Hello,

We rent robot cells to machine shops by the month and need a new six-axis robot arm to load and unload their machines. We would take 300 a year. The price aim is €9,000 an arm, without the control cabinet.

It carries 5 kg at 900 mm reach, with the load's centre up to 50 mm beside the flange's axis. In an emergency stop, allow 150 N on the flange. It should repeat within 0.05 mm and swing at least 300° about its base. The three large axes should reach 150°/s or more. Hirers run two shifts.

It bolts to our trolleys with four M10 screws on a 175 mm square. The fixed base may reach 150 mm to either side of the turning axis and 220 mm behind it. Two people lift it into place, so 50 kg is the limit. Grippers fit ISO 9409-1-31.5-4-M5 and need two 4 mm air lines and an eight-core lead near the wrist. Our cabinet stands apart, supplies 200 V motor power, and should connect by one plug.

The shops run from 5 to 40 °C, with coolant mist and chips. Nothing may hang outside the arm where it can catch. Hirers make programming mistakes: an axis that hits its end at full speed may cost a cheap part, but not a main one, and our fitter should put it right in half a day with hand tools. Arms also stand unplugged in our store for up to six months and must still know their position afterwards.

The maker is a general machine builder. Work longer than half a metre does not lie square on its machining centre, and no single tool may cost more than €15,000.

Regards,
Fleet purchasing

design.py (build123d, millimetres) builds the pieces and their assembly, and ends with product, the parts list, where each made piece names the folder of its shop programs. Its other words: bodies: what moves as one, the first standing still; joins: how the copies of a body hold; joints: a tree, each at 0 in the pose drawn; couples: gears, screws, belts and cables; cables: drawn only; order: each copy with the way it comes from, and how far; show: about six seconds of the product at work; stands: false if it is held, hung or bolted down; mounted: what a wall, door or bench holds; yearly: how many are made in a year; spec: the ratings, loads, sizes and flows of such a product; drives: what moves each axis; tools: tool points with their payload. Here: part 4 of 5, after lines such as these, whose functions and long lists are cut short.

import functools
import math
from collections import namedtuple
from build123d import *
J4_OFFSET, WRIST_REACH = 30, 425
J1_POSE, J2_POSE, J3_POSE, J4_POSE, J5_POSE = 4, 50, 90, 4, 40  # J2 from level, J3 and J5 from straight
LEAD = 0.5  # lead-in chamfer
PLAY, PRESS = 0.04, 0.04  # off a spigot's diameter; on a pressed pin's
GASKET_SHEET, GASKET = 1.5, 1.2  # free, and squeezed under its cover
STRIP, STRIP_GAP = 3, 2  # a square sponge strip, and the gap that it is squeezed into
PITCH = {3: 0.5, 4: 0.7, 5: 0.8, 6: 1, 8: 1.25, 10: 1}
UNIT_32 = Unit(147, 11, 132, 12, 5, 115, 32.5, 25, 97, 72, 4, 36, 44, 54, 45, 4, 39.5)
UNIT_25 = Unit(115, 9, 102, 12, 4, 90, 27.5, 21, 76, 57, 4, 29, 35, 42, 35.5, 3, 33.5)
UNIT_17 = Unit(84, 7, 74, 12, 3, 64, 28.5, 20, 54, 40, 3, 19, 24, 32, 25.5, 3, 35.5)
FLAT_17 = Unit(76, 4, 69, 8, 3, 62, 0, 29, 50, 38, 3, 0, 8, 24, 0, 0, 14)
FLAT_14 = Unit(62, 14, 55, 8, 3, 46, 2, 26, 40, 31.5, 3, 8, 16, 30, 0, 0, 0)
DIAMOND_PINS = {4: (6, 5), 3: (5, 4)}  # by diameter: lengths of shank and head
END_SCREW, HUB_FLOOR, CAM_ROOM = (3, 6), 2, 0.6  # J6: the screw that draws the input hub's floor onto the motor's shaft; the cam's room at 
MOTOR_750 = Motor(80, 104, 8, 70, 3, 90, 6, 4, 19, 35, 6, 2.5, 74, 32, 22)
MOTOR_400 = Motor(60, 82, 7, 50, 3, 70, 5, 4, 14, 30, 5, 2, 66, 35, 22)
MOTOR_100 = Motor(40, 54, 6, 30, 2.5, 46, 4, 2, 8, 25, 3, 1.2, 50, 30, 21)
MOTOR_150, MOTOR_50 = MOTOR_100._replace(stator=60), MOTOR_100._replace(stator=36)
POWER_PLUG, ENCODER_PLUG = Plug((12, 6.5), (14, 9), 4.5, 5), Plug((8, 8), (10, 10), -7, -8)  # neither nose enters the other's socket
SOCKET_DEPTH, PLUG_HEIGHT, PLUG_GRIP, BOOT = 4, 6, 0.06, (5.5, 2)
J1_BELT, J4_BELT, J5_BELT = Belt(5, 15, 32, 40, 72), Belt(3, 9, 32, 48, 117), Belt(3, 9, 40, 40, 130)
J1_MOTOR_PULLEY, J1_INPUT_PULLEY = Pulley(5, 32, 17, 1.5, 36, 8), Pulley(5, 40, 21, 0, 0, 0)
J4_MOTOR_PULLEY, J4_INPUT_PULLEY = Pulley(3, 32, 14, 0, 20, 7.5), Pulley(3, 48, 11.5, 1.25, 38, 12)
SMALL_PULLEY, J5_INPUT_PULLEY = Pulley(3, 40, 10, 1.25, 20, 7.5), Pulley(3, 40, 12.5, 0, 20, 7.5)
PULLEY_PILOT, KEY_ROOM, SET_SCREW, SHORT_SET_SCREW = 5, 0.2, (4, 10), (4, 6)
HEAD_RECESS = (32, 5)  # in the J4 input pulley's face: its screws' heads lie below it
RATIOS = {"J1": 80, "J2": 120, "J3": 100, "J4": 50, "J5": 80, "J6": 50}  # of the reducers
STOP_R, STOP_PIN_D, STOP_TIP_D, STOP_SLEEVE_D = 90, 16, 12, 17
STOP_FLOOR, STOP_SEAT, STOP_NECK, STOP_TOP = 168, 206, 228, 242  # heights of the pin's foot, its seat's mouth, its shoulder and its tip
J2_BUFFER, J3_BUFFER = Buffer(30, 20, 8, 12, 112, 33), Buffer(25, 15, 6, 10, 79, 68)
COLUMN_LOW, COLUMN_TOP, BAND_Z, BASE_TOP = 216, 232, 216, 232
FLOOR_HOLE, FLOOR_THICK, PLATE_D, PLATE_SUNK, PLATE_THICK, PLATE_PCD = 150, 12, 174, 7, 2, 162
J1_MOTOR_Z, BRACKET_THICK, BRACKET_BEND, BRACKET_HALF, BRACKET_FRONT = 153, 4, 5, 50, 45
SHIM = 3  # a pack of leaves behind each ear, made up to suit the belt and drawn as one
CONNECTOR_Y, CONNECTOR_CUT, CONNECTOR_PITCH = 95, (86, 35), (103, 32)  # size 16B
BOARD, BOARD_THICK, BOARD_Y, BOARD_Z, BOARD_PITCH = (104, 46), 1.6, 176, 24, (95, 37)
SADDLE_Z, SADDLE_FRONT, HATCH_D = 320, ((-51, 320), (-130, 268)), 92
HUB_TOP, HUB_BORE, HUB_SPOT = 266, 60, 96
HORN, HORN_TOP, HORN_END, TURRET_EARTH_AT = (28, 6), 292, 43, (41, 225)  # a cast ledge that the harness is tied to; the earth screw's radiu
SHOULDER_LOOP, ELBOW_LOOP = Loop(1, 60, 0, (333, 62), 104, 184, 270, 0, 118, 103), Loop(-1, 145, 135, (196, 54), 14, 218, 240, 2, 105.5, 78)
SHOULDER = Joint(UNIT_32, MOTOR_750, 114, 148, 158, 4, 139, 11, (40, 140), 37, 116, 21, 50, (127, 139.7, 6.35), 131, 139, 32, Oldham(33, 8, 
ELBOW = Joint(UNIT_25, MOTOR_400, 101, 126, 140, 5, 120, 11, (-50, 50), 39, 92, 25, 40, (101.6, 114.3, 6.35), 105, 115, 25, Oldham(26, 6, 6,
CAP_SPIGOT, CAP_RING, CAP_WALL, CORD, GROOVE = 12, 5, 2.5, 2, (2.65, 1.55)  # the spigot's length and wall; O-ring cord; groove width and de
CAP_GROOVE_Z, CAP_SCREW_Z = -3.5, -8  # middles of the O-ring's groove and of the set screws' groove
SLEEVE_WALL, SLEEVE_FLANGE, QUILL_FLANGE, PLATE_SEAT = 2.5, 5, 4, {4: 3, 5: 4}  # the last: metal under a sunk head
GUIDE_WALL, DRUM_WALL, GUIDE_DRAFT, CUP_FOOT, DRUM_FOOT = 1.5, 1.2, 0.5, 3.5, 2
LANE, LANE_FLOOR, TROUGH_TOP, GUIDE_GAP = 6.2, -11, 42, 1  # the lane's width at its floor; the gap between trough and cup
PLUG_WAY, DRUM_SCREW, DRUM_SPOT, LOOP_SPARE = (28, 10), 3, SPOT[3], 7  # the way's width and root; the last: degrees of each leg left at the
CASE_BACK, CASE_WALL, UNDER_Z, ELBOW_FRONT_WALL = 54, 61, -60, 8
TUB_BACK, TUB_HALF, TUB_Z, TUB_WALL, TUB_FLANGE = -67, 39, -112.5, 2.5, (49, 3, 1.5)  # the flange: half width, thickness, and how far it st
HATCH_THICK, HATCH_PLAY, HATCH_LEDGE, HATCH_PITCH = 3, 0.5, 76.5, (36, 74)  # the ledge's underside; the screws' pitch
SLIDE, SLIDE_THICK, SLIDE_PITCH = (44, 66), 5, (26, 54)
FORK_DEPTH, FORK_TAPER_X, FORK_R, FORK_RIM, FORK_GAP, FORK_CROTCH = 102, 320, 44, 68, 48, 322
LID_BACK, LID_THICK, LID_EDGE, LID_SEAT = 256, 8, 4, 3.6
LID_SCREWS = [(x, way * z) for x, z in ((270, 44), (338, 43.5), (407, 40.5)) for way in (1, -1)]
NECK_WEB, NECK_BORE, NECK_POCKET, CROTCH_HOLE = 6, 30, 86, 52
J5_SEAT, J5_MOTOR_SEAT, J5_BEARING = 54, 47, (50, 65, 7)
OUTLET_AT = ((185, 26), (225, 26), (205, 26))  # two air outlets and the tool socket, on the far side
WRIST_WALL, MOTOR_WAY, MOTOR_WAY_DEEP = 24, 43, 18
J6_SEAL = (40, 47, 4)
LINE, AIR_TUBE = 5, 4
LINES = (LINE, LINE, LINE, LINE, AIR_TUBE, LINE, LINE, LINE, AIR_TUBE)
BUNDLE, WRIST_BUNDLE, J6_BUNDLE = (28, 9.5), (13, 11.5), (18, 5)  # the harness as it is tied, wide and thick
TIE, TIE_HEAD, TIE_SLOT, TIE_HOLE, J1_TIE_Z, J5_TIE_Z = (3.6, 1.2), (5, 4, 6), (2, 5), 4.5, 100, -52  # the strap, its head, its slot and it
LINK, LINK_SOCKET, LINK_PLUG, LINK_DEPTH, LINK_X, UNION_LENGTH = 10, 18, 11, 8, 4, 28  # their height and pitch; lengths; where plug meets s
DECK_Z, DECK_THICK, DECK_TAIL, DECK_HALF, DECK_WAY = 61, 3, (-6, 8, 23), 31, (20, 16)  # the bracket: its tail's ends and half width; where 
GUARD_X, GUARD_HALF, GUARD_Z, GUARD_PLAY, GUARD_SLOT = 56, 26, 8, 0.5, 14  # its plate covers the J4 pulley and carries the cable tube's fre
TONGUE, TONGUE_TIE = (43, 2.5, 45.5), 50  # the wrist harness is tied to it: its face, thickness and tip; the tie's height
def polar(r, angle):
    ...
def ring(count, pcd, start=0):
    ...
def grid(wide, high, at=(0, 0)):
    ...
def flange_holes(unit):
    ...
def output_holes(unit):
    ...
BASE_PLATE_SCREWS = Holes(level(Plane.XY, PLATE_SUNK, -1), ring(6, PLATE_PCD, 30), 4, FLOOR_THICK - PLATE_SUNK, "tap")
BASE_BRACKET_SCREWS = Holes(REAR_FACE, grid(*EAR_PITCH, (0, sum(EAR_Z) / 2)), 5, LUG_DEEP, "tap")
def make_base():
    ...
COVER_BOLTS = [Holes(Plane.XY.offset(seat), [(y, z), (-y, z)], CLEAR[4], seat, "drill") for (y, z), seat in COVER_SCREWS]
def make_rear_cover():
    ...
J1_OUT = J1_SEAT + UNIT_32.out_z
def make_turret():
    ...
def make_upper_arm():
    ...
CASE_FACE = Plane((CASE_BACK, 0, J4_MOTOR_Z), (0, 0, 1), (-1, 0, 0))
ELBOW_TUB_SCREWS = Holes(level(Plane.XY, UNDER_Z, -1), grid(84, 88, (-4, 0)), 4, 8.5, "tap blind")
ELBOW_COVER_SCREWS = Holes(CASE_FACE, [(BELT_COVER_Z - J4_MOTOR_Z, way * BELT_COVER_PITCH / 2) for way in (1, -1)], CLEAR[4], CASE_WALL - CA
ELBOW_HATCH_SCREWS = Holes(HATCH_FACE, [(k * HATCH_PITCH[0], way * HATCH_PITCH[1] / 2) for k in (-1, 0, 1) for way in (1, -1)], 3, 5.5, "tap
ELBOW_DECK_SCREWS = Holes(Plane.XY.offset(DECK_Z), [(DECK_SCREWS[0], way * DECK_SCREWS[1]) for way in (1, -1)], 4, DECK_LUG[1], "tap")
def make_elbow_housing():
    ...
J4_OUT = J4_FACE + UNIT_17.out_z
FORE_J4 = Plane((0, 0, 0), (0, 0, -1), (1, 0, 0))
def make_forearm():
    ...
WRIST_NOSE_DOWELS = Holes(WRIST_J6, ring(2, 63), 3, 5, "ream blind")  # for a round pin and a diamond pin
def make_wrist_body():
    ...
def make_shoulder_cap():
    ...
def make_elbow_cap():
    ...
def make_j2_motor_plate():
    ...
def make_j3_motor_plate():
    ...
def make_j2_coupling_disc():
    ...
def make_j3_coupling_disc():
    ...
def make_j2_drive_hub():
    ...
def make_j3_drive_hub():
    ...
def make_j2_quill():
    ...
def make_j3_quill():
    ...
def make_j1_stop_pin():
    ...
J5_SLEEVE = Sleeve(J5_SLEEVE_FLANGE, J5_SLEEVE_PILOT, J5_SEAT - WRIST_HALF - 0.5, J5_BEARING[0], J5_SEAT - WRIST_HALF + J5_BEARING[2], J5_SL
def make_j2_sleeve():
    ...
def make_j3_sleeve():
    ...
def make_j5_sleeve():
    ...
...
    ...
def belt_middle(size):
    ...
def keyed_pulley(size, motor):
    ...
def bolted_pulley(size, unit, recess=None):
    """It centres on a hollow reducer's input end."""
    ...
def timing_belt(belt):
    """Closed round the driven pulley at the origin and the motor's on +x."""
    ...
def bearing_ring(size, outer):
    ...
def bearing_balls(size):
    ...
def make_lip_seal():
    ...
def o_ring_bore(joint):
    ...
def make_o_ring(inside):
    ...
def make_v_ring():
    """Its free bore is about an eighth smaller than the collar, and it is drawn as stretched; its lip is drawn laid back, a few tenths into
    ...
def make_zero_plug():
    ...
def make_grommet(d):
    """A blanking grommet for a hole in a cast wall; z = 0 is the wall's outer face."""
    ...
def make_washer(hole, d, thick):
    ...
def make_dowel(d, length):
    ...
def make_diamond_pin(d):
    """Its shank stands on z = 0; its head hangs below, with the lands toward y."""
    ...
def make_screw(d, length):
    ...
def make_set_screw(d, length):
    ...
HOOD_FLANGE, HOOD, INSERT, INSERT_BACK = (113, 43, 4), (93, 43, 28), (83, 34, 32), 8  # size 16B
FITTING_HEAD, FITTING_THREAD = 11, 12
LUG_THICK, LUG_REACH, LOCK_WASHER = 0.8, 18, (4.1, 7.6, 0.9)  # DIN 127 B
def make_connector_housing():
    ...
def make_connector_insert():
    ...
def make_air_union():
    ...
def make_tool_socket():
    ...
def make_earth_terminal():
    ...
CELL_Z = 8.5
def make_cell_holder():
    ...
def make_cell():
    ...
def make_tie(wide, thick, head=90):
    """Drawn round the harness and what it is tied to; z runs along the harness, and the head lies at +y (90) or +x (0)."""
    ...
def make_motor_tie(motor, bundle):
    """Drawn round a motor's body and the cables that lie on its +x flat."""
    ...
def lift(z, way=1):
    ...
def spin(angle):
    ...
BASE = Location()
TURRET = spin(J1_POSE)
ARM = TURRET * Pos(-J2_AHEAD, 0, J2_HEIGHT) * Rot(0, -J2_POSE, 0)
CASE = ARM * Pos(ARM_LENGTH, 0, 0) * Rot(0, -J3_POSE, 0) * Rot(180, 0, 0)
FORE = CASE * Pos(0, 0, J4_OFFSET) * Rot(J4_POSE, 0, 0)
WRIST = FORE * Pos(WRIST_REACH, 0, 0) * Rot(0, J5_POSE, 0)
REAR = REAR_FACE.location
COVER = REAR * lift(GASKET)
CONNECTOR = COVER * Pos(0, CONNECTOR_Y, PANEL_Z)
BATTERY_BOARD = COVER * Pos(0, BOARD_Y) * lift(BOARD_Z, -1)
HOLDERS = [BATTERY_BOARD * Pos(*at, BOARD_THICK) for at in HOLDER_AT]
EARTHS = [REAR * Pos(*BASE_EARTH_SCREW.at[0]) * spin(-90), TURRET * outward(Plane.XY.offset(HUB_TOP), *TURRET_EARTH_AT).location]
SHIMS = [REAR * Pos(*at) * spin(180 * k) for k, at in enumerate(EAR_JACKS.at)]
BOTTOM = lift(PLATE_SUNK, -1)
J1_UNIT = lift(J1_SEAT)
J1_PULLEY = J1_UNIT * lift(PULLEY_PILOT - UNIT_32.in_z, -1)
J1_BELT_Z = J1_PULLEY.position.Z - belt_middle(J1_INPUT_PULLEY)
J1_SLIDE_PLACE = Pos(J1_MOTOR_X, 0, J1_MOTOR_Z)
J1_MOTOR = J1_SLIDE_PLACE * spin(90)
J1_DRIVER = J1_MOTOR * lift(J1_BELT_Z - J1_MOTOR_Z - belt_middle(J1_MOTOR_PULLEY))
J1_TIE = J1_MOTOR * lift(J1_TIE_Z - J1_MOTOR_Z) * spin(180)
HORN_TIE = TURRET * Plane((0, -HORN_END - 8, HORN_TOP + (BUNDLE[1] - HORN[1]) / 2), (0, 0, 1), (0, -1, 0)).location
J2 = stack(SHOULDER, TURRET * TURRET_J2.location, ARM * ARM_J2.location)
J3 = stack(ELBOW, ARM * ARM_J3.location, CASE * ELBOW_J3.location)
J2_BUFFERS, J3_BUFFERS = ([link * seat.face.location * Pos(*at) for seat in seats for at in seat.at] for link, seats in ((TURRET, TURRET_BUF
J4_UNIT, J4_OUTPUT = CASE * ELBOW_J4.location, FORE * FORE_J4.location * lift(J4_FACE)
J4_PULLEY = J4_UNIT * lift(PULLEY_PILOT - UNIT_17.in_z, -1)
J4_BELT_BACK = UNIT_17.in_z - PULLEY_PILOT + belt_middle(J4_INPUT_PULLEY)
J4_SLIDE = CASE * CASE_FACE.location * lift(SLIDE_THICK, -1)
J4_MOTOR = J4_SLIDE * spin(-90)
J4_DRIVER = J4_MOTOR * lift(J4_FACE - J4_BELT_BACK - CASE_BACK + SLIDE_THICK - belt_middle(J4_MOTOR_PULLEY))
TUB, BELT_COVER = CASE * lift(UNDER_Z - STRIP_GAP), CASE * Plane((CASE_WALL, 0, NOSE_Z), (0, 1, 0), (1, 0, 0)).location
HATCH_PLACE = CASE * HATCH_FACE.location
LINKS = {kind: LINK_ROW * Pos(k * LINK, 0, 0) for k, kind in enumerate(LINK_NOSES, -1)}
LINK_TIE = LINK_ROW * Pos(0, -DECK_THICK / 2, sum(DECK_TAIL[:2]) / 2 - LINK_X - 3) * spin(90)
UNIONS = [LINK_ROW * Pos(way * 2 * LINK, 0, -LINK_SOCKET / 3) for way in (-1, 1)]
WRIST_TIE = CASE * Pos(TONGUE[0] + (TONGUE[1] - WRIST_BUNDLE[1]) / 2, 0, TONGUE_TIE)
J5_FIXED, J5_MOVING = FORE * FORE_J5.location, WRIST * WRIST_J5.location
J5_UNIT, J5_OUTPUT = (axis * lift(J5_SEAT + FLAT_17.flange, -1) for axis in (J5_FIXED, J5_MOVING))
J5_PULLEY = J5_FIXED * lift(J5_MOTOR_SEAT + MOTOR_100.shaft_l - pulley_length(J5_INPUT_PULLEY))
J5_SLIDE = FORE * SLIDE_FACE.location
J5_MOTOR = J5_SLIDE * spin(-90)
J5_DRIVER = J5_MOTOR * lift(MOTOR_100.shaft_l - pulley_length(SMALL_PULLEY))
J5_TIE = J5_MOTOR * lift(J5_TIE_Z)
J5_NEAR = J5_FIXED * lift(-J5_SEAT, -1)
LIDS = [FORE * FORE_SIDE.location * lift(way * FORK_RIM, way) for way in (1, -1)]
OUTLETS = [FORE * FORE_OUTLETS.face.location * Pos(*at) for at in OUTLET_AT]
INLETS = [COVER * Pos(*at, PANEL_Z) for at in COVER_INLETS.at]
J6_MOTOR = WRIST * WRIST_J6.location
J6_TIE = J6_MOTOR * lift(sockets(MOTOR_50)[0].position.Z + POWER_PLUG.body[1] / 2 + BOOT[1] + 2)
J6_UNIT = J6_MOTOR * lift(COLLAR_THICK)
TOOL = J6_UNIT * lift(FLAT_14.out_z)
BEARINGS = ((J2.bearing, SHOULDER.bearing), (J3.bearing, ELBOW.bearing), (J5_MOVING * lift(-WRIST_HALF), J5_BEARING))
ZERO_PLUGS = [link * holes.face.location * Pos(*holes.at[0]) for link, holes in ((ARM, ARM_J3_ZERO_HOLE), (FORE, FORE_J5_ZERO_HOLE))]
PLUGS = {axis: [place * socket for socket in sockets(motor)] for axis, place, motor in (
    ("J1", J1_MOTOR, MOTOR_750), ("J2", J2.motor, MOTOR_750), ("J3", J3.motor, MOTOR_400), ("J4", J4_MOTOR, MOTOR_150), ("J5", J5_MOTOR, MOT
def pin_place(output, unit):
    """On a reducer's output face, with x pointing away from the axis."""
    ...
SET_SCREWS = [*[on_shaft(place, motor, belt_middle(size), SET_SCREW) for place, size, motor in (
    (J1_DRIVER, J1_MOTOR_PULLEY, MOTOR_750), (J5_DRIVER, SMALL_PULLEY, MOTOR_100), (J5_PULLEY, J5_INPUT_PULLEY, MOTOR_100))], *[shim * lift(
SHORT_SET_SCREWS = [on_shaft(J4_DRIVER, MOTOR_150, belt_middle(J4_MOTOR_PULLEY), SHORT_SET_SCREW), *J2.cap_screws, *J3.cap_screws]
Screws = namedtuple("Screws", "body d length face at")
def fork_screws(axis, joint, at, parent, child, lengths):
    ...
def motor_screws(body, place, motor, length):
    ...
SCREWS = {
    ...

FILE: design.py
    "J1 bracket": Screws("base", 5, 16, REAR * lift(SHIM + BRACKET_THICK), BASE_BRACKET_SCREWS.at),
    "J1 output": Screws("turret", 5, 25, TURRET * lift(HUB_TOP), output_holes(UNIT_32)),
    "bottom plate": Screws("base", 4, 8, BOTTOM * lift(PLATE_THICK), BASE_PLATE_SCREWS.at),
    **{f"{body} earth": Screws(body, 4, 8, place * lift(LUG_THICK + LOCK_WASHER[2]), [(0, 0)]) for body, place in zip(("base", "turret"), EARTHS)},
    "connector": Screws("base", 4, 10, CONNECTOR * lift(HOOD_FLANGE[2]), grid(*CONNECTOR_PITCH)),
    "board": Screws("base", 3, 6, BATTERY_BOARD * lift(BOARD_THICK), grid(*BOARD_PITCH)),
    **{f"cover {row}": Screws("base", 4, holes.depth + 8, COVER * holes.face.location, holes.at) for row, holes in zip(("top", "middle", "bottom"), COVER_BOLTS)},
    **fork_screws("J2", SHOULDER, J2, "turret", "upper arm", (20, 20, 20)),
    **fork_screws("J3", ELBOW, J3, "upper arm", "elbow", (16, 16, 16)),
    "J4 pulley": Screws("J4 input", 3, 20, J4_PULLEY * lift(pulley_length(J4_INPUT_PULLEY) - HEAD_RECESS[1]), ring(6, UNIT_17.in_pcd)),
    "J4 flange": Screws("elbow", 3, 16, J4_UNIT * lift(UNIT_17.flange), flange_holes(UNIT_17)),
    "J4 motor": motor_screws("elbow", J4_MOTOR, MOTOR_150, 10),
    "J4 slide": Screws("elbow", 4, 12, J4_SLIDE * lift(0, -1), grid(*SLIDE_PITCH)),
    "J4 belt cover": Screws("elbow", 4, 16, CASE * CASE_FACE.location, ELBOW_COVER_SCREWS.at),
    "J4 cover": Screws("elbow", 4, 12, TUB * lift(-TUB_FLANGE[1], -1), ELBOW_TUB_SCREWS.at),
    "harness bracket": Screws("elbow", 4, 10, CASE * lift(DECK_Z + DECK_THICK), ELBOW_DECK_SCREWS.at),
    "hatch": Screws("elbow", 3, 8, HATCH_PLACE * lift(GASKET + HATCH_THICK), ELBOW_HATCH_SCREWS.at),
    "J4 output": Screws("forearm", 3, 10, J4_OUTPUT * lift(UNIT_17.out_z + NECK_WEB), output_holes(UNIT_17)),
    "J5 flange": Screws("forearm", 3, 10, J5_UNIT * lift(0, -1), flange_holes(FLAT_17)),
    "J5 output": Screws("wrist", 3, 10, J5_MOVING * lift(WRIST_WALL, -1), output_holes(FLAT_17)),
    "J5 sleeve": Screws("forearm", 3, 10, J5_NEAR * lift(SLEEVE_FLANGE), J5_SLEEVE.holes),
    "J5 motor": motor_screws("forearm", J5_MOTOR, MOTOR_100, 10),
    "J5 slide": Screws("forearm", 4, 12, J5_SLIDE * lift(SLIDE_THICK), grid(*SLIDE_PITCH)),
    **{f"{side} lid": Screws("forearm", 4, 10, lid * lift(GASKET + LID_SEAT), LID_SCREWS) for side, lid in zip(("belt", "cable"), LIDS)},
    "J6 motor": motor_screws("wrist", J6_MOTOR, MOTOR_50, 10),
    "J6 hub": Screws("J6 rotor", *END_SCREW, J6_UNIT * lift(J6_SHAFT_END + HUB_FLOOR), [(0, 0)]),
    "J6 housing": Screws("wrist", 3, 40, J6_UNIT * lift(NOSE_SCREW_SEAT), flange_holes(FLAT_14)),
    "tool flange": Screws("flange", 3, 16, TOOL * lift(TOOL_SCREW_SEAT), TOOL_SCREWS)}


def screws_of(d, length):
    """Each screw of one size: its job and its place."""
    return [(job, s.face * Pos(*at)) for job, s in SCREWS.items() if (s.d, s.length) == (d, length) for at in s.at]


def screw_names(job):
    s = SCREWS[job]
    return [f"Screw M{s.d}x{s.length}-{k}" for k, (other, _) in enumerate(screws_of(s.d, s.length), 1) if other == job]


# ---- Harness: the stations that the bundle passes ----
Station = namedtuple("Station", "body at along up flat")  # up: across the bundle's thickness; flat: from 0, where the main harness is folded into two rows, to 1, where it lies in one
X, Y, Z = (1, 0, 0), (0, 1, 0), (0, 0, 1)


def minus(way):
    return tuple(-v for v in way)


def heading(place, way=Z):
    return ((place * Pos(*way)).position - place.position).normalized()


def station(body, place, at, along, up=Z, flat=0):
    along, up = heading(place, along), heading(place, up)
    return Station(body, (place * Pos(*at)).position, along, (up - along * up.dot(along)).normalized() if abs(up.dot(along)) < 0.99 else up, flat)


def looped(body, place, angle, r, z, way, up=X, flat=0, climb=0):
    """On a loop round a joint's axis, running counter-clockwise (1) or clockwise (-1)."""
    return station(body, place * spin(angle), (r, 0, z), (0, way, climb), up, flat)


def under_tie(body, tie, motor, bundle, up):
    """On a motor's flat, running away from its shaft."""
    return station(body, tie, ((motor.square + bundle[1]) / 2, 0, 0), minus(Z), up)


def plugged(body, axis, k):
    return station(body, PLUGS[axis][k] * lead_out((POWER_PLUG, ENCODER_PLUG)[k]).location, (0, 0, BOOT[1]), minus(Z), X)


def contact(across, high):
    return station("base", CONNECTOR, (across, high, -INSERT_BACK), minus(Z), X)


def band_place(k, first):
    """How far line k lies from the middle of the band, toward its outer edge."""
    return (sum(LINES[k + 1:]) - sum(LINES[first:k])) / 2


def rolling_loop(parent, child, at, joint, pose, k):
    """Line k, from tie to tie. The U-turn rolls round at half the joint's speed."""
    loop, g, out = joint.loop, guides(joint), band_place(k, joint.loop.first)
    way, r, high, low, end = loop.way, g.drum + LANE / 2, g.high + out, g.low - out, loop.moving_tie + pose
    bend, turn = (high - low) / 2, (loop.fixed_tie + end) / 2 + way * (max(abs(loop.moving_tie + limit - loop.fixed_tie) for limit in joint.limits) / 2 + LOOP_SPARE)
    u_turn = [station(parent, at.cup * spin(turn + way * math.degrees(polar(bend, a)[1] / r)), (r, 0, low + bend + polar(bend, a)[0]), (0, way * polar(1, a)[0], -polar(1, a)[1]), X) for a in range(0, 181, 30)]
    return [looped(parent, at.cup, loop.fixed_tie, cup_r(joint, high) - LINE / 2, high, way), looped(parent, at.cup, (loop.fixed_tie + turn) / 2, r, high, way), *u_turn,
            *[looped(parent, at.cup, turn + (end - turn) * n / 3, r, low, -way) for n in (1, 2)], looped(child, at.drum, loop.moving_tie, drum_r(joint, low) + LINE / 2, low, -way)]


def to_plug(body, axis, at, joint, k, kind):
    """The line that lies k-th on the drum's floor goes on round the drum, in at its window and along the motor's flat to the power (0) or encoder (1) plug."""
    loop, lane, bend = joint.loop, -(POWER_PLUG, ENCODER_PLUG)[kind].across, 28 - 3 * k
    r, z = (loop.drum_d + LANE) / 2, LANE_FLOOR + (k + 0.5) * LINE
    rise = [station(body, at.drum * spin(loop.sockets + math.degrees((lane + loop.way * (bend - polar(bend, a)[1])) / r)), (r, 0, z + bend - polar(bend, a)[0]),
                    (0, -loop.way * polar(1, a)[0], polar(1, a)[1]), X) for a in (0, 45, 90)]
    return [looped(body, at.drum, loop.sockets + loop.way * 68, r, z, -loop.way), *rise,
            station(body, at.drum * spin(loop.sockets), (joint.motor.square / 2 + PLUG_HEIGHT / 2, lane, z + bend + 34), Z, X), plugged(body, axis, kind)]


# In the base a bight lets the rear cover come off; from the J1 motor's tie to the turret's ledge, the harness is free to twist.
J1_RUN = [station("base", BASE, at, along, up) for at, along, up in (
    ((136, -40, 92), (-0.85, -1, -0.25), (-1, 1, 0)), ((112, -60, 81), (-1, -0.45, -0.4), Y), ((66, -70, 68), (-1, -0.1, 0), Y), ((33, -69, 100), Z, Y), ((61, -57, 130), (1, 0.4, 0), Y))]
J1_TWIST = [station("base", BASE, at, along, up) for at, along, up in (
    ((J1_MOTOR_X, -46, 68), minus(Z), Y), ((54, -58, 31), (-1, -0.35, 0), Y), ((8, -50, 30), (-0.6, 0.8, 0.1), (0.8, 0.6, 0)), ((0, 0, 80), Z, X), ((0, 0, 165), Z, (1, 1, 0)))]
TO_TURRET = [
    contact(-26, 0), *J1_RUN, under_tie("base", J1_TIE, MOTOR_750, BUNDLE, minus(X)), *J1_TWIST, station("turret", TURRET, (0, 0, 262), Z, Y),
    station("turret", HORN_TIE, (HORN[1] / 2, 0, -12), Z, X), station("turret", HORN_TIE, (HORN[1] / 2, 0, 2), Z, X)]
TO_SHOULDER = [
    *TO_TURRET, station("turret", TURRET, (8, -78, 324), (0.3, -0.05, 1), Y), station("turret", TURRET, (15, -78, 354), (0.2, 0, 1), (1, 2, 0)), station("turret", TURRET, (21, -77.5, 382), (0.25, 0, 1), (1, 0.8, 0)),
    looped("turret", J2.cup, 338, 58.5, 85, 1, X, 0.3, 0.35), looped("turret", J2.cup, 4, 54.4, 95.5, 1, X, 1, 0.1), looped("turret", J2.cup, 30, 54.6, guides(SHOULDER).high, 1, X, 1)]
UP_THE_ARM = [
    *[station("upper arm", J2.drum, *place) for place in (
        ((78, -24, guides(SHOULDER).low + LINE), X, Y, 1), ((108, -22, 14), (1, 0.05, 0.2), (0, 1, 0.35), 0.7), ((145, -20, 23), (1, 0, 0.28), (0, 1, 1), 0.1), ((205, -22, 46), (1, -0.05, 0.45), Z),
        ((275, -29, 74), (1, -0.1, 0.15), (0, -1, 1)), ((366, -37, 77), X, minus(Y)))],
    station("upper arm", J3.cup, (-59, -30, 77), (1, 0.75, 0), (1, -1, 0)), station("upper arm", J3.cup, (-48, -14, 80), (0.3, 1, 0.25), X, 0.2),
    looped("upper arm", J3.cup, 167, 42.4, 87.5, -1, minus(X), 0.95, 0.2)]
# From the harness bracket's tie to the J5 motor's, the wrist harness twists with J4.
TO_NECK = [
    station("elbow", WRIST_TIE, (-TONGUE[1] / 2, 0, 0), minus(Z), minus(X)), station("elbow", CASE, (GUARD_X + 1, 0, J4_OFFSET), X, minus(Z)),
    *[station("forearm", FORE, at, along, minus(Z)) for at, along in (((J4_OUT + 4, 0, 0), X), ((165, 0, 0), X), ((260, -27, -25), X))], under_tie("forearm", J5_TIE, MOTOR_100, WRIST_BUNDLE, X)]
MAIN_ROW, MAIN_STEP, WRIST_ROW, WRIST_STEP = 4.45, 2.55, 3.55, 2.05  # between the rows of lines, and half their pitch in a row


def beside(s, across, out):
    return s._replace(at=s.at + s.up.cross(s.along) * across + s.up * out)


def in_bundle(k, first, trunk):
    """Line k of the main harness: neighbours lie in turn in the one row and the other."""
    step = ((first + len(LINES) - 1) / 2 - k) * MAIN_STEP
    return [beside(s, step + s.flat * (band_place(k, first) - step), (-1) ** k * MAIN_ROW / 2 * math.sqrt(1 - s.flat)) for s in trunk]


def main_line(k, start=0):
    """From the base to the tie on the last drum that it passes."""
    shoulder = [*in_bundle(k, 0, TO_SHOULDER[start:]), *rolling_loop("turret", "upper arm", J2, SHOULDER, J2_POSE, k)]
    return shoulder if k < ELBOW_LOOP.first else [*shoulder, *in_bundle(k, ELBOW_LOOP.first, UP_THE_ARM), *rolling_loop("upper arm", "elbow", J3, ELBOW, J3_POSE, k)]


def to_link(k, link, back):
    """From the J3 drum's tie up the housing's back, fanning out to its place on the bracket."""
    y0, y1 = guides(ELBOW).low - band_place(k, ELBOW_LOOP.first), (CASE.inverse() * link).position.Y
    return [*[station("elbow", CASE, (x, y0 + share * (y1 - y0), z), (dx, slant * (y1 - y0), dz), Y) for x, z, dx, dz, share, slant in ((-50, 10, -0.1, 1, 0.2, 0.008), (-42, 52, 0.55, 0.85, 0.75, 0.01))],
            station("elbow", link, (0, 0, -back), Z, X)]


def wrist_line(step, row):
    return [beside(s, step * WRIST_STEP, row * WRIST_ROW) for s in TO_NECK]


def from_link(kind, row):
    return station("elbow", LINKS[kind], (0, -row * WRIST_STEP, LINK_PLUG), Z, X)


def lead(d, finish, *stations):
    return {"d": d, "finish": finish, "through": [[s.body, listed(s.at), listed(s.along)] for s in stations]}


def listed(vector):
    return [round(v, 4) for v in vector]


def j1_branch(k):
    """With a bight, like the harness's."""
    return [contact(25 + 5 * k, 8 - 6 * k), *[station("base", BASE, at, along) for at, along in (
        ((137, 39 + 5 * k, 102 - 6 * k), (-0.85, 1, -0.05)), ((118, 57 + 3 * k, 104 - 6 * k), (-1, 0.3, 0.4)), ((72, 62 + 4 * k, 124 - 6 * k), minus(X)), ((50 + 6 * k, 61 + 4 * k, 103), minus(Z)),
        ((68 + 8 * k, 53 + 4 * k, 82), (1, -0.4, -0.3)))], plugged("base", "J1", k)]


def j4_branch(k, kind):
    """It leaves the k-th line on the J3 drum's floor at a sleeved break-out, and runs over the motor, down its front and through the housing's floor."""
    y, z = LANE_FLOOR + (k + 0.5) * LINE, (CASE.inverse() * PLUGS["J4"][kind]).position.Z
    return [looped("elbow", J3.drum, 150, (ELBOW_LOOP.drum_d + LANE) / 2, y, 1), *[looped("elbow", J3.drum, angle, r, y + aside, 1, climb=climb) for angle, r, aside, climb in (
        (195, 50, -3, -0.2), (240, 52, -12, -0.15), (285, 52, -14, 0), (330, 51, -11, 0.2), (370, 52, 8, 0.7), (405, 54, 27, 0.25))],
            station("elbow", CASE, (23 + 5 * kind, 23, UNDER_Z), (-0.35, 0, -1)), station("elbow", CASE, (2, 23, z), minus(X)), plugged("elbow", "J4", kind)]


def j6_branch(k):
    """Along the near cheek, half a turn round J5, in through the sleeve and under the J6 motor's tie."""
    r, lane, cheek = 24 + 4 * k, (POWER_PLUG, ENCODER_PLUG)[k].across, FORE * Pos(WRIST_REACH, FORK_RIM, 0)
    return [station("forearm", FORE, (305 - 4 * k, 42, -30), (0.35, 1, 0)), station("forearm", FORE, (326, 62 + 4 * k, -r - 1), (1, 0.15, 0.1)),
            *[station("forearm", cheek * Rot(0, -a, 0), (r, 0, 0), Z, X) for a in (-90, -25, 40)],
            *[station("wrist", WRIST, at, along, X) for at, along in (((-12 - 4 * k, 61, 11), (0, -0.45, -1)), ((2, 51, -2 - 4 * k), (1, -0.3, 0.05)), ((18, 36, 1 - 8 * k), (0, -1, 0.2 - 0.2 * k)),
                                                                     ((5, 23, lane), minus(X)))], plugged("wrist", "J6", k)]


def to_outlet(outlet, lane):
    """From the J5 motor's tie back along the neck, and over the twisting harness to a fitting."""
    x = (FORE.inverse() * outlet).position.X
    return [station("forearm", FORE, (272, 24 + 4 * lane, -28), minus(X)), station("forearm", FORE, (x + 24, 22 + 4 * lane, 4 + 6 * lane), (-0.6, -0.15, 0.75)),
            station("forearm", FORE, (x, -6, OUTLET_AT[0][1]), minus(Y)), fitted("forearm", outlet, 1)]


def fitted(body, place, way):
    return station(body, place, (0, 0, -FITTING_THREAD), (0, 0, way), X)


def earthed(body, terminal):
    return station(body, terminal, (LUG_REACH, 0, 2.25), minus(X))


if __name__ == "__main__":
    housing_32, flexspline_32, generator_32 = reducer_housing(UNIT_32), flexspline(UNIT_32), wave_generator(UNIT_32)
    stator_750, rotor_750, brake_750, encoder_750 = (part(MOTOR_750) for part in (stator, rotor, brake, encoder))
    shoulder_cap, elbow_cap, shoulder_ring, elbow_ring = make_shoulder_cap(), make_elbow_cap(), make_o_ring(o_ring_bore(SHOULDER)), make_o_ring(o_ring_bore(ELBOW))
    wrist_cover, wrist_gasket, motor_slide, shim = make_wrist_cover(), make_wrist_gasket(), make_motor_slide(), make_j1_shim()
    shoulder_tie, elbow_tie = (make_tie(guides(joint).wide + GUIDE_WALL, LINE + GUIDE_WALL, head=0) for joint in (SHOULDER, ELBOW))
    set_screw, short_set_screw, j2_buffer, j3_buffer = make_set_screw(*SET_SCREW), make_set_screw(*SHORT_SET_SCREW), make_buffer(J2_BUFFER), make_buffer(J3_BUFFER)
    power_plug, encoder_plug, air_union = make_plug(POWER_PLUG), make_plug(ENCODER_PLUG), make_air_union()
    cell_holder, cell, earth_terminal, lock_washer = make_cell_holder(), make_cell(), make_earth_terminal(), make_washer(*LOCK_WASHER)
    large_pin, small_pin, zero_plug, inline_union = make_diamond_pin(4), make_diamond_pin(3), make_zero_plug(), make_inline_union()

    ring_seat = lift(CAP_GROOVE_Z)
    assembly = Compound(children=[
        BASE * make_base(),  # Base-1
        BOTTOM * make_bottom_plate(),  # Bottom plate-1
        REAR * make_rear_gasket(),  # Rear gasket-1
        COVER * make_rear_cover(),  # Rear cover-1
        CONNECTOR * make_connector_housing(),  # Connector housing-1
        CONNECTOR * make_connector_insert(),  # Connector insert-1
        *[place * air_union for place in INLETS + OUTLETS[:2]],  # Air union
        BATTERY_BOARD * make_battery_board(),  # Battery board-1
        *[place * cell_holder for place in HOLDERS],  # Cell holder
        *[place * lift(CELL_Z) * Rot(0, 90, 0) * cell for place in HOLDERS],  # Backup cell
        *[place * earth_terminal for place in EARTHS],  # Earth terminal
        *[place * lift(LUG_THICK) * lock_washer for place in EARTHS],  # Lock washer
        Pos(0, STOP_R, STOP_FLOOR) * make_j1_stop_pin(),  # J1 stop pin-1
        Pos(0, STOP_R, STOP_NECK) * make_washer(STOP_TIP_D - 0.3, STOP_SLEEVE_D, STOP_TOP - STOP_NECK),  # J1 stop buffer-1
        lift(BASE_TOP) * make_v_ring(),  # J1 V-ring-1
        J1_UNIT * lift(-GROOVE[1] / 2) * make_o_ring(UNIT_32.body),  # J1 O-ring-1
        J1_UNIT * housing_32,  # J1 reducer housing-1
        TURRET * J1_UNIT * flexspline_32,  # J1 flexspline-1
        J1_UNIT * generator_32,  # J1 wave generator-1
        J1_PULLEY * bolted_pulley(J1_INPUT_PULLEY, UNIT_32),  # J1 input pulley-1
        J1_DRIVER * keyed_pulley(J1_MOTOR_PULLEY, MOTOR_750),  # J1 motor pulley-1
        lift(J1_BELT_Z) * timing_belt(J1_BELT),  # J1 belt-1
        BASE * make_j1_motor_bracket(),  # J1 motor bracket-1
        *[place * shim for place in SHIMS],  # J1 shim
        J1_SLIDE_PLACE * make_j1_motor_slide(),  # J1 motor slide-1
        J1_TIE * make_motor_tie(MOTOR_750, BUNDLE),  # J1 motor tie-1
        *[place * stator_750 for place in (J1_MOTOR, J2.motor)],  # Stator 750 W
        *[place * rotor_750 for place in (J1_MOTOR, J2.motor)],  # Rotor 750 W
        *[place * brake_750 for place in (J1_MOTOR, J2.motor)],  # Brake 750 W
        *[place * encoder_750 for place in (J1_MOTOR, J2.motor)],  # Encoder 750 W
        TURRET * lift(J1_OUT) * make_j1_cable_tube(),  # J1 cable tube-1
        TURRET * make_turret(),  # Turret-1
        TURRET * lift(SADDLE_Z) * make_grommet(HATCH_D),  # Turret grommet-1
        HORN_TIE * make_tie(BUNDLE[0], BUNDLE[1] + HORN[1]),  # Cable tie-1
        *[place * j2_buffer for place in J2_BUFFERS],  # J2 buffer
        J2.housing * housing_32,  # J2 reducer housing-1
        J2.output * flexspline_32,  # J2 flexspline-1
        J2.generator * generator_32,  # J2 wave generator-1
        J2.motor * make_j2_motor_plate(),  # J2 motor plate-1
        J2.quill * make_j2_quill(),  # J2 quill-1
        J2.motor * make_j2_drive_hub(),  # J2 drive hub-1
        J2.disc * make_j2_coupling_disc(),  # J2 coupling disc-1
        J2.drum * make_j2_loop_drum(),  # J2 loop drum-1
        J2.cup * make_j2_loop_cup(),  # J2 loop cup-1
        *[place * shoulder_tie for place in J2.ties],  # J2 loop tie
        J2.sleeve * make_j2_sleeve(),  # J2 bearing sleeve-1
        *[place * shoulder_cap for place in J2.caps],  # Shoulder cap
        *[place * ring_seat * shoulder_ring for place in J2.caps],  # Shoulder O-ring
        ARM * make_upper_arm(),  # Upper arm-1
        J3.housing * reducer_housing(UNIT_25),  # J3 reducer housing-1
        J3.output * flexspline(UNIT_25),  # J3 flexspline-1
        J3.generator * wave_generator(UNIT_25),  # J3 wave generator-1
        J3.motor * make_j3_motor_plate(),  # J3 motor plate-1
        J3.quill * make_j3_quill(),  # J3 quill-1
        J3.motor * make_j3_drive_hub(),  # J3 drive hub-1
        J3.disc * make_j3_coupling_disc(),  # J3 coupling disc-1
        J3.drum * make_j3_loop_drum(),  # J3 loop drum-1
        J3.cup * make_j3_loop_cup(),  # J3 loop cup-1
        *[place * elbow_tie for place in J3.ties],  # J3 loop tie
        J3.motor * stator(MOTOR_400),  # Stator 400 W-1
        J3.motor * rotor(MOTOR_400),  # Rotor 400 W-1
        J3.motor * brake(MOTOR_400),  # Brake 400 W-1
        J3.motor * encoder(MOTOR_400),  # Encoder 400 W-1
        J3.sleeve * make_j3_sleeve(),  # J3 bearing sleeve-1
        *[place * elbow_cap for place in J3.caps],  # Elbow cap
        *[place * ring_seat * elbow_ring for place in J3.caps],  # Elbow O-ring
        *[place * j3_buffer for place in J3_BUFFERS],  # J3 buffer
        CASE * make_elbow_housing(),  # Elbow housing-1
        TUB * make_j4_motor_cover(),  # J4 motor cover-1
        TUB * make_tub_strip(),  # Motor cover strip-1
        BELT_COVER * make_j4_belt_cover(),  # J4 belt cover-1
        BELT_COVER * make_belt_cover_strip(),  # Belt cover strip-1
        HATCH_PLACE * make_hatch_gasket(),  # Hatch gasket-1
        HATCH_PLACE * lift(GASKET) * make_hatch_cover(),  # Hatch cover-1
        CASE * make_harness_bracket(),  # Harness bracket-1
        LINKS["power"] * make_link_socket("power"),  # Wrist power socket-1
        LINKS["power"] * make_link_plug("power"),  # Wrist power plug-1
        LINKS["tool"] * make_link_socket("tool"),  # Wrist tool socket-1
        LINKS["tool"] * make_link_plug("tool"),  # Wrist tool plug-1
        LINKS["encoder"] * make_link_socket("encoder"),  # Wrist encoder socket-1
        LINKS["encoder"] * make_link_plug("encoder"),  # Wrist encoder plug-1
        *[place * inline_union for place in UNIONS],  # In-line union
        LINK_TIE * make_tie(5 * LINK, LINK + DECK_THICK),  # Connector tie-1
        WRIST_TIE * make_tie(WRIST_BUNDLE[0], WRIST_BUNDLE[1] + TONGUE[1]),  # Wrist harness tie-1
        *[place * zero_plug for place in ZERO_PLUGS],  # Zero plug
        J4_UNIT * reducer_housing(UNIT_17),  # J4 reducer housing-1
        J4_OUTPUT * flexspline(UNIT_17),  # J4 flexspline-1
        J4_UNIT * wave_generator(UNIT_17),  # J4 wave generator-1
        J4_PULLEY * bolted_pulley(J4_INPUT_PULLEY, UNIT_17, HEAD_RECESS),  # J4 input pulley-1
        J4_UNIT * lift(-J4_BELT_BACK) * timing_belt(J4_BELT),  # J4 belt-1
        J4_OUTPUT * lift(UNIT_17.out_z) * make_j4_cable_tube(),  # J4 cable tube-1
        *[place * motor_slide for place in (J4_SLIDE, J5_SLIDE)],  # Motor slide
        J4_MOTOR * stator(MOTOR_150),  # Stator 150 W-1
        J4_MOTOR * rotor(MOTOR_150),  # Rotor 150 W-1
        J4_MOTOR * brake(MOTOR_150),  # Brake 150 W-1
        J4_MOTOR * encoder(MOTOR_150),  # Encoder 150 W-1
        J4_DRIVER * keyed_pulley(J4_MOTOR_PULLEY, MOTOR_150),  # J4 motor pulley-1
        J5_MOTOR * stator(MOTOR_100),  # Stator 100 W-1
        J5_MOTOR * rotor(MOTOR_100),  # Rotor 100 W-1
        J5_MOTOR * brake(MOTOR_100),  # Brake 100 W-1
        J5_MOTOR * encoder(MOTOR_100),  # Encoder 100 W-1
        J5_DRIVER * keyed_pulley(SMALL_PULLEY, MOTOR_100),  # Small pulley-1
        J5_PULLEY * keyed_pulley(J5_INPUT_PULLEY, MOTOR_100),  # J5 input pulley-1
        *[place * set_screw for place in SET_SCREWS],  # Set screw
        *[place * short_set_screw for place in SHORT_SET_SCREWS],  # Short set screw
        FORE * make_forearm(),  # Forearm-1
        FORE * FORE_J4.location * lift(FORK_CROTCH) * make_grommet(CROTCH_HOLE),  # Fork grommet-1
        OUTLETS[2] * make_tool_socket(),  # Tool socket-1
        J5_UNIT * reducer_housing(FLAT_17),  # J5 reducer housing-1
        J5_OUTPUT * flexspline(FLAT_17),  # J5 flexspline-1
        J5_UNIT * wave_generator(FLAT_17),  # J5 wave generator-1
        J5_PULLEY * lift(belt_middle(J5_INPUT_PULLEY)) * spin(180) * timing_belt(J5_BELT),  # J5 belt-1
        J5_TIE * make_motor_tie(MOTOR_100, WRIST_BUNDLE),  # J5 motor tie-1
        J5_NEAR * make_j5_sleeve(),  # J5 bearing sleeve-1
        *[place * wrist_gasket for place in LIDS],  # Wrist gasket
        *[place * lift(GASKET) * wrist_cover for place in LIDS],  # Wrist cover
        WRIST * make_wrist_body(),  # Wrist body-1
        J6_MOTOR * make_j6_motor_plate(),  # J6 motor plate-1
        J6_MOTOR * stator(MOTOR_50),  # Stator 50 W-1
        J6_MOTOR * rotor(MOTOR_50),  # Rotor 50 W-1
        J6_MOTOR * brake(MOTOR_50),  # Brake 50 W-1
        J6_MOTOR * encoder(MOTOR_50),  # Encoder 50 W-1
        J6_TIE * make_motor_tie(MOTOR_50, J6_BUNDLE),  # J6 motor tie-1
        J6_UNIT * reducer_housing(FLAT_14),  # J6 reducer housing-1
        J6_UNIT * flexspline(FLAT_14),  # J6 flexspline-1
        J6_UNIT * wave_generator(FLAT_14),  # J6 wave generator-1
        J6_UNIT * make_j6_housing(),  # J6 housing-1
        J6_UNIT * lift(NOSE_LENGTH - J6_SEAL[2] - LEAD) * make_lip_seal(),  # J6 lip seal-1
        TOOL * make_tool_flange(),  # Tool flange-1
        BEARINGS[0][0] * bearing_ring(BEARINGS[0][1], outer=True),  # J2 bearing outer ring-1
        BEARINGS[0][0] * bearing_ring(BEARINGS[0][1], outer=False),  # J2 bearing inner ring-1
        BEARINGS[0][0] * bearing_balls(BEARINGS[0][1]),  # J2 bearing balls-1
        BEARINGS[1][0] * bearing_ring(BEARINGS[1][1], outer=True),  # J3 bearing outer ring-1
        BEARINGS[1][0] * bearing_ring(BEARINGS[1][1], outer=False),  # J3 bearing inner ring-1
        BEARINGS[1][0] * bearing_balls(BEARINGS[1][1]),  # J3 bearing balls-1
        BEARINGS[2][0] * bearing_ring(BEARINGS[2][1], outer=True),  # J5 bearing outer ring-1
        BEARINGS[2][0] * bearing_ring(BEARINGS[2][1], outer=False),  # J5 bearing inner ring-1
        BEARINGS[2][0] * bearing_balls(BEARINGS[2][1]),  # J5 bearing balls-1
        *[power * power_plug for power, _ in PLUGS.values()],  # Power plug
        *[signal * encoder_plug for _, signal in PLUGS.values()],  # Encoder plug
        *[pin_place(place, unit) * large_pin for place, unit in ((TURRET * J1_UNIT, UNIT_32), (J2.output, UNIT_32), (J3.output, UNIT_25))],  # Diamond pin D4
        *[pin_place(place, unit) * small_pin for place, unit in ((J4_OUTPUT, UNIT_17), (J5_OUTPUT, FLAT_17), (J6_UNIT, FLAT_14))],  # Diamond pin D3
        J6_MOTOR * Pos(*WRIST_NOSE_DOWELS.at[1]) * lift(0, -1) * small_pin,  # Diamond pin D3-4
        J6_MOTOR * Pos(*WRIST_NOSE_DOWELS.at[0], -WRIST_NOSE_DOWELS.depth) * make_dowel(3, 10),  # Dowel 3x10-1
        *[place * make_screw(3, 6) for _, place in screws_of(3, 6)],  # Screw M3x6
        *[place * make_screw(3, 8) for _, place in screws_of(3, 8)],  # Screw M3x8
        *[place * make_screw(3, 10) for _, place in screws_of(3, 10)],  # Screw M3x10
        *[place * make_screw(3, 16) for _, place in screws_of(3, 16)],  # Screw M3x16
        *[place * make_screw(3, 20) for _, place in screws_of(3, 20)],  # Screw M3x20
        *[place * make_screw(3, 40) for _, place in screws_of(3, 40)],  # Screw M3x40
        *[place * make_screw(4, 8) for _, place in screws_of(4, 8)],  # Screw M4x8
        *[place * make_screw(4, 10) for _, place in screws_of(4, 10)],  # Screw M4x10
        *[place * make_screw(4, 12) for _, place in screws_of(4, 12)],  # Screw M4x12
        *[place * make_screw(4, 16) for _, place in screws_of(4, 16)],  # Screw M4x16
        *[place * make_screw(4, 20) for _, place in screws_of(4, 20)],  # Screw M4x20
        *[place * make_screw(4, 40) for _, place in screws_of(4, 40)],  # Screw M4x40
        *[place * make_screw(4, 50) for _, place in screws_of(4, 50)],  # Screw M4x50
        *[place * make_screw(5, 10) for _, place in screws_of(5, 10)],  # Screw M5x10
        *[place * make_screw(5, 16) for _, place in screws_of(5, 16)],  # Screw M5x16
        *[place * make_screw(5, 20) for _, place in screws_of(5, 20)],  # Screw M5x20
        *[place * make_screw(5, 25) for _, place in screws_of(5, 25)],  # Screw M5x25
        *[place * make_screw(6, 16) for _, place in screws_of(6, 16)],  # Screw M6x16
        *[place * make_screw(6, 20) for _, place in screws_of(6, 20)],  # Screw M6x20
    ])


# ======== The product ========


def made(folder, material, finish):
    return {"folder": folder, "material": material, "finish": finish}


def bought(name, material, finish, grams, *holes):
    threads = [{"male": False, "d": h.d, "pitch": PITCH[h.d], "from": listed(h.face.from_local_coords(at)), "to": listed(h.face.from_local_coords((*at, -h.depth)))} for h in holes for at in h.at]
    return {"bought": name, "material": material, "finish": finish, "grams": grams, **({"threads": threads} if threads else {})}


def reducer_pieces(axis, unit, kind, grams):
    name, (output, hub) = f"strain wave reducer, {kind}, {RATIOS[axis]} to 1, sealed, with crossed roller bearing", unit_threads(unit)
    return {f"{axis} reducer housing": bought(name, "alloy steel", "grey steel", grams[0]), f"{axis} flexspline": bought(name, "alloy steel", "bright steel", grams[1], output),
            f"{axis} wave generator": bought(name, "alloy steel", "bright steel", grams[2], *[hub] * bool(unit.in_pcd))}


def motor_pieces(watts, motor, rating, grams, *shaft_holes):
    name = f"AC servo motor {watts} W, {rating}, 3000 rpm rated and 6000 at most, {motor.square} flange, 24 V spring brake, 23-bit absolute encoder"
    return {f"Stator {watts} W": bought(name, "aluminium and steel", "black paint", grams[0]), f"Rotor {watts} W": bought(name, "steel", "bright steel", grams[1], *shaft_holes),
            f"Brake {watts} W": bought(name, "steel", "dark grey paint", grams[2]), f"Encoder {watts} W": bought(name, "PBT-GF30", "black plastic", grams[3])}


def bearing_pieces(axis, size, grams):
    name = "thin section bearing {} x {} x {}, radial, sealed and greased".format(*size)
    return {f"{axis} bearing {part}": bought(name, "bearing steel", "ground steel", g) for part, g in zip(("outer ring", "inner ring", "balls"), grams)}


def buffer_piece(size, grams):
    stud = {"male": True, "d": size.stud, "pitch": PITCH[size.stud], "from": [0, 0, 0], "to": [0, 0, -size.stud_l]}
    return {**bought(f"stop buffer {size.d} x {size.height}, polyurethane 90 Shore A, bonded to a steel plate with a stud M{size.stud}", "rubber", "white rubber", grams), "threads": [stud]}


def diamond_piece(d, grams):
    shank, head = DIAMOND_PINS[d]
    return bought(f"diamond locating pin, hardened and ground, shank {d + PRESS:g} x {shank}, head {d} g6 x {head}", "alloy steel", "ground steel", grams)


def tie_piece(length):
    return {**bought(f"cable tie {TIE[0]} x {length}, nylon", "PA6", "white plastic", length / 200), "flexible": True}


def strip_piece(length):
    return bought(f"self-adhesive closed-cell EPDM sponge strip {STRIP} x {STRIP}, {length} long", "foam", "light grey rubber", length / 500)


def link_pieces(kind, rating):
    name = f"slim keyed in-line connector, {rating}"
    return {f"Wrist {kind} {half}": bought(f"{name}, {half}", "PA6", "black plastic", 2) for half in ("socket", "plug")}


def belt_piece(belt, grams):
    return {**bought(f"timing belt HTD {belt.pitch}M, {belt.width} wide, endless, {belt.pitch * belt.teeth} long", "rubber", "black rubber", grams), "flexible": True}


def pulley_piece(size, bore_d, grams, *holes):
    return bought(f"timing pulley HTD {size.pitch}M, {size.teeth} teeth, {'flanged' if size.rim else 'no flanges'}, {bore_d}", "aluminium", "aluminium", grams, *holes)


def fitting_piece(name, grams):
    return {**bought(name, "brass", "nickel", grams), "threads": [{"male": True, "d": 10, "pitch": PITCH[10], "from": [0, 0, 0], "to": [0, 0, -FITTING_THREAD]}]}


def copies(name, *numbers):
    return [f"{name}-{k}" for k in numbers]


def motor_fixed(watts, k=1):
    return [f"{part} {watts} W-{k}" for part in ("Stator", "Brake", "Encoder")]


def whole_motor(watts, k=1):
    return [*motor_fixed(watts, k), f"Rotor {watts} W-{k}"]


def plugs(k):
    return [f"Power plug-{k}", f"Encoder plug-{k}"]


def whole_reducer(axis):
    return [f"{axis} {part}-1" for part in ("reducer housing", "flexspline", "wave generator")]


def whole_bearing(axis):
    return [f"{axis} bearing {part}-1" for part in ("outer ring", "balls", "inner ring")]


def put(names, place, way=Z, travel=60):
    return {"put": [names] if isinstance(names, str) else names, "from": listed(heading(place, way)), "travel": travel}


def steer(names, place, *moves):
    return {"put": [names] if isinstance(names, str) else names, "path": [listed(heading(place, move) * Vector(move).length) for move in moves]}


def first(names):
    return {"put": [names] if isinstance(names, str) else names}


def tighten(job, travel=None):
    return put(screw_names(job), SCREWS[job].face, Z, travel or SCREWS[job].length + 10)


def laid(name, how):
    return {"put": [name], "in_place": how}


def aside(name, *steps):
    return {"group": name, "steps": list(steps)}


def hub_steps(name, place, screw):
    return [put(name, place, Z, 45), put(screw, place, Y, 30)]


def plug_steps(k, place, *moves):
    return [steer(f"{kind} plug-{k}", place, *moves) for kind in ("Power", "Encoder")]


def fork_steps(axis, at, k, watts, motor_copy, cap_name, *last):
    """A shoulder or elbow: the reducer comes from one side, the bearing sleeve from the other, and the motor goes in and out through the sleeve.
    The harness hangs out of the near side; drum and cup are tied to it there, and go in with their ties."""
    cap_screws = [(f"Short set screw-{4 * k - 6 + n}", place) for n, place in enumerate(at.cap_screws)]
    return [put(whole_reducer(axis), at.fixed, Z, 90), tighten(f"{axis} flange"),
            put(f"{axis} motor plate-1", at.fixed, minus(Z), 170), tighten(f"{axis} output"),
            put(f"{axis} bearing sleeve-1", at.sleeve, Z, 80), tighten(f"{axis} sleeve"),
            aside(f"{axis} motor", first(whole_motor(watts, motor_copy)), put(f"{axis} drive hub-1", at.motor, Z, 45), tighten(f"{axis} hub"), put(f"{axis} coupling disc-1", at.motor, Z, 15)),
            put(f"@{axis} motor", at.fixed, minus(Z), 210), tighten(f"{axis} motor", 170), put(f"{axis} quill-1", at.fixed, Z, 70), tighten(f"{axis} quill"),
            aside(f"{axis} drum", first(f"{axis} loop drum-1"), laid(f"{axis} loop tie-2", "tied")), put(f"@{axis} drum", at.drum, Z, 160), tighten(f"{axis} drum", 160),
            *plug_steps(k, at.motor, (15, 0, 0), (0, 0, -70)),
            aside(f"{axis} cup", first(f"{axis} loop cup-1"), laid(f"{axis} loop tie-1", "tied")), put(f"@{axis} cup", at.cup, Z, 90), tighten(f"{axis} cup", 60), *last,
            *[step for side, place in enumerate(at.caps, 1) for step in (
                aside(f"{cap_name} cap {side}", first(f"{cap_name} cap-{side}"), laid(f"{cap_name} O-ring-{side}", "opened")), put(f"@{cap_name} cap {side}", place, Z, 30))],
            *[put(name, place, Z, 20) for name, place in cap_screws]]


def hinge(name, on, moves, place, way=Z, limits=None, pose=0):
    return {"name": name, "type": "hinge", "on": on, "moves": moves, "at": listed(place.position), "axis": listed(heading(place, way)), **({"range": [v - pose for v in limits]} if limits else {})}


def geared(axis, follows, extra=0):
    return {"follows": follows, "drive": axis, "ratio": -RATIOS[axis] - extra, "between": [f"{axis} wave generator-1", f"{axis} flexspline-1"], "unit": True}


def belted(axis, *pulleys):
    return {"follows": f"{axis} rotor", "drive": f"{axis} input", "between": list(pulleys), "belt": f"{axis} belt-1"}


def drive(axis, watts, k, rated, peak, speed):
    return {"joint": axis, "by": [f"Stator {watts} W-{k}", f"Rotor {watts} W-{k}"], "rated": rated, "peak": peak, "speed": speed, "brake": True}


CAST, BAR, WHITE = "aluminium A356", "aluminium 6061-T6", "white paint"  # the foundry treats the castings to T6 before they are machined
POWER, SIGNAL, AIR, EARTH = "orange plastic", "green plastic", "blue plastic", "yellow plastic"
LINK_SOCKETS, LINK_PLUGS = ([f"Wrist {kind} {half}-1" for kind in LINKS] for half in ("socket", "plug"))
NOSE_PINS = ["Dowel 3x10-1", "Diamond pin D3-4"]
BODIES = {
    "base": ["Base-1"],
    "turret": ["Turret-1", "Turret grommet-1", "J1 flexspline-1", "J1 cable tube-1", "Diamond pin D4-1", "Cable tie-1", *copies("J2 buffer", 1, 2, 3, 4), "J2 reducer housing-1", "J2 bearing sleeve-1",
               "J2 bearing inner ring-1", "J2 loop cup-1", "J2 loop tie-1", "Earth terminal-2", "Lock washer-2", *copies("Shoulder cap", 1, 2), *copies("Shoulder O-ring", 1, 2),
               *copies("Short set screw", 2, 3, 4, 5)],
    "upper arm": ["Upper arm-1", "J2 flexspline-1", "Diamond pin D4-2", "J2 motor plate-1", *motor_fixed(750, 2), *plugs(2), *whole_bearing("J2")[:2], "J2 loop drum-1", "J2 loop tie-2",
                  "J3 reducer housing-1", "J3 bearing sleeve-1", "J3 bearing inner ring-1", "J3 loop cup-1", "J3 loop tie-1", *copies("Elbow cap", 1, 2), *copies("Elbow O-ring", 1, 2),
                  *copies("Short set screw", 6, 7, 8, 9), "Zero plug-1"],
    "elbow": ["Elbow housing-1", "J3 flexspline-1", "Diamond pin D4-3", "J3 motor plate-1", *motor_fixed(400), *plugs(3), *whole_bearing("J3")[:2], "J3 loop drum-1", "J3 loop tie-2",
              *copies("J3 buffer", 1, 2), "J4 reducer housing-1", "J4 belt-1", "Motor slide-1", *motor_fixed(150), *plugs(4), "J4 motor cover-1", "J4 belt cover-1",
              "Motor cover strip-1", "Belt cover strip-1", "Hatch gasket-1", "Hatch cover-1", "Harness bracket-1", *LINK_SOCKETS, *LINK_PLUGS, *copies("In-line union", 1, 2),
              "Connector tie-1", "Wrist harness tie-1"],
    "forearm": ["Forearm-1", "J4 flexspline-1", "Diamond pin D3-1", "J4 cable tube-1", "Fork grommet-1", *copies("Air union", 3, 4), "Tool socket-1", "J5 reducer housing-1", "J5 belt-1", "Motor slide-2",
                *motor_fixed(100), *plugs(5), "J5 motor tie-1", "J5 bearing sleeve-1", "J5 bearing inner ring-1", *copies("Wrist gasket", 1, 2), *copies("Wrist cover", 1, 2), "Zero plug-2"],
    "wrist": ["Wrist body-1", "J5 flexspline-1", "Diamond pin D3-2", *NOSE_PINS, *whole_bearing("J5")[:2], "J6 motor plate-1", *motor_fixed(50), *plugs(6), "J6 motor tie-1", "J6 reducer housing-1",
              "J6 housing-1", "J6 lip seal-1"],
    "flange": ["Tool flange-1", "J6 flexspline-1", "Diamond pin D3-3"],
    "J1 input": ["J1 wave generator-1", "J1 input pulley-1"],
    "J1 rotor": ["Rotor 750 W-1", "J1 motor pulley-1", "Set screw-1"],
    "J2 rotor": ["Rotor 750 W-2", "J2 drive hub-1", "J2 coupling disc-1", "J2 quill-1", "J2 wave generator-1"],
    "J3 rotor": ["Rotor 400 W-1", "J3 drive hub-1", "J3 coupling disc-1", "J3 quill-1", "J3 wave generator-1"],
    "J4 input": ["J4 wave generator-1", "J4 input pulley-1"],
    "J4 rotor": ["Rotor 150 W-1", "J4 motor pulley-1", "Short set screw-1"],
    "J5 input": ["J5 wave generator-1", "J5 input pulley-1", "Set screw-3"],
    "J5 rotor": ["Rotor 100 W-1", "Small pulley-1", "Set screw-2"],
    "J6 rotor": ["Rotor 50 W-1", "J6 wave generator-1"]}
MOTORS = ((750, 1), (750, 2), (400, 1), (150, 1), (100, 1), (50, 1))  # watts and copy, J1 to J6

product = {
    "name": "Six-axis industrial robot arm, 5 kg payload, 900 mm reach",
    "yearly": 300,
    "pieces": {
        "Base": made("base", CAST, WHITE),
        "Rear cover": made("rear_cover", CAST, "#303132 paint"),
        "Turret": made("turret", CAST, WHITE),
        "Upper arm": made("upper_arm", CAST, WHITE),
        "Elbow housing": made("elbow_housing", CAST, WHITE),
        "Forearm": made("forearm", CAST, WHITE),
        "Wrist body": made("wrist_body", CAST, WHITE),
        "Shoulder cap": made("shoulder_cap", BAR, WHITE),
        "Elbow cap": made("elbow_cap", BAR, WHITE),
        "Wrist cover": made("wrist_cover", BAR, WHITE),
        "J4 motor cover": made("j4_motor_cover", "PC-ABS", "white plastic"),
        "J4 belt cover": made("j4_belt_cover", BAR, WHITE),
        "Hatch cover": made("hatch_cover", "aluminium 5052-H32", WHITE),
        "Harness bracket": made("harness_bracket", "PA12", "white plastic"),
        "J2 motor plate": made("j2_motor_plate", BAR, "aluminium"),
        "J3 motor plate": made("j3_motor_plate", BAR, "aluminium"),
        "J6 motor plate": made("j6_motor_plate", BAR, WHITE),
        "J6 housing": made("j6_housing", BAR, "#121212 paint"),
        "Tool flange": made("tool_flange", "alloy steel 42CrMo4", "blackened steel"),
        "J2 quill": made("j2_quill", "steel C45", "blackened steel"),
        "J3 quill": made("j3_quill", "steel C45", "blackened steel"),
        "J2 drive hub": made("j2_drive_hub", "steel C45", "blackened steel"),
        "J3 drive hub": made("j3_drive_hub", "steel C45", "blackened steel"),
        "J2 coupling disc": made("j2_coupling_disc", "phosphor bronze", "bronze"),
        "J3 coupling disc": made("j3_coupling_disc", "phosphor bronze", "bronze"),
        "J1 stop pin": made("j1_stop_pin", "steel C45", "blackened steel"),
        "J2 bearing sleeve": made("j2_sleeve", BAR, "aluminium"),
        "J3 bearing sleeve": made("j3_sleeve", BAR, "aluminium"),
        "J5 bearing sleeve": made("j5_sleeve", BAR, "aluminium"),
        "J1 cable tube": made("j1_cable_tube", "acetal (POM)", "white plastic"),
        "J4 cable tube": made("j4_cable_tube", "acetal (POM)", "white plastic"),
        "J1 motor bracket": made("j1_motor_bracket", "mild steel S235", "zinc steel"),
        "J1 motor slide": made("j1_motor_slide", "mild steel S235", "zinc steel"),
        "Motor slide": made("motor_slide", "mild steel S235", "zinc steel"),
        "Bottom plate": made("bottom_plate", "aluminium 5052-H32", "aluminium"),
        "J1 shim": made("j1_shim", "stainless steel 304", "bright steel"),
        "J2 loop drum": made("j2_loop_drum", "PA6", "white plastic"),
        "J3 loop drum": made("j3_loop_drum", "PA6", "white plastic"),
        "J2 loop cup": made("j2_loop_cup", "PA6", "white plastic"),
        "J3 loop cup": made("j3_loop_cup", "PA6", "white plastic"),
        "Rear gasket": made("rear_gasket", "rubber NBR", "black rubber"),
        "Wrist gasket": made("wrist_gasket", "rubber NBR", "light grey rubber"),
        "Hatch gasket": made("hatch_gasket", "rubber NBR", "light grey rubber"),
        "Battery board": made("battery_board", "FR4", "green plastic"),
        **reducer_pieces("J1", UNIT_32, "light hollow unit 32", (1900, 700, 600)),
        **reducer_pieces("J2", UNIT_32, "light high-torque hollow unit 32", (1900, 700, 600)),
        **reducer_pieces("J3", UNIT_25, "light hollow unit 25", (900, 380, 320)),
        **reducer_pieces("J4", UNIT_17, "light hollow unit 17", (420, 190, 190)),
        **reducer_pieces("J5", FLAT_17, "flat unit 17 with input shaft", (320, 150, 90)),
        **reducer_pieces("J6", FLAT_14, "flat unit 14 with input hub", (190, 95, 65)),
        **motor_pieces(750, MOTOR_750, "2.39 N m", (1550, 600, 520, 130)),
        **motor_pieces(400, MOTOR_400, "1.27 N m", (820, 290, 300, 90)),
        **motor_pieces(150, MOTOR_150, "0.48 N m", (400, 120, 160, 50)),
        **motor_pieces(100, MOTOR_100, "0.32 N m", (330, 100, 160, 50)),

        **motor_pieces(50, MOTOR_50, "0.16 N m", (250, 90, 160, 50), SHAFT_END_THREAD),
        **bearing_pieces("J2", SHOULDER.bearing, (48, 45, 14)),
        **bearing_pieces("J3", ELBOW.bearing, (39, 36, 11)),
        **bearing_pieces("J5", J5_BEARING, (24, 21, 7)),
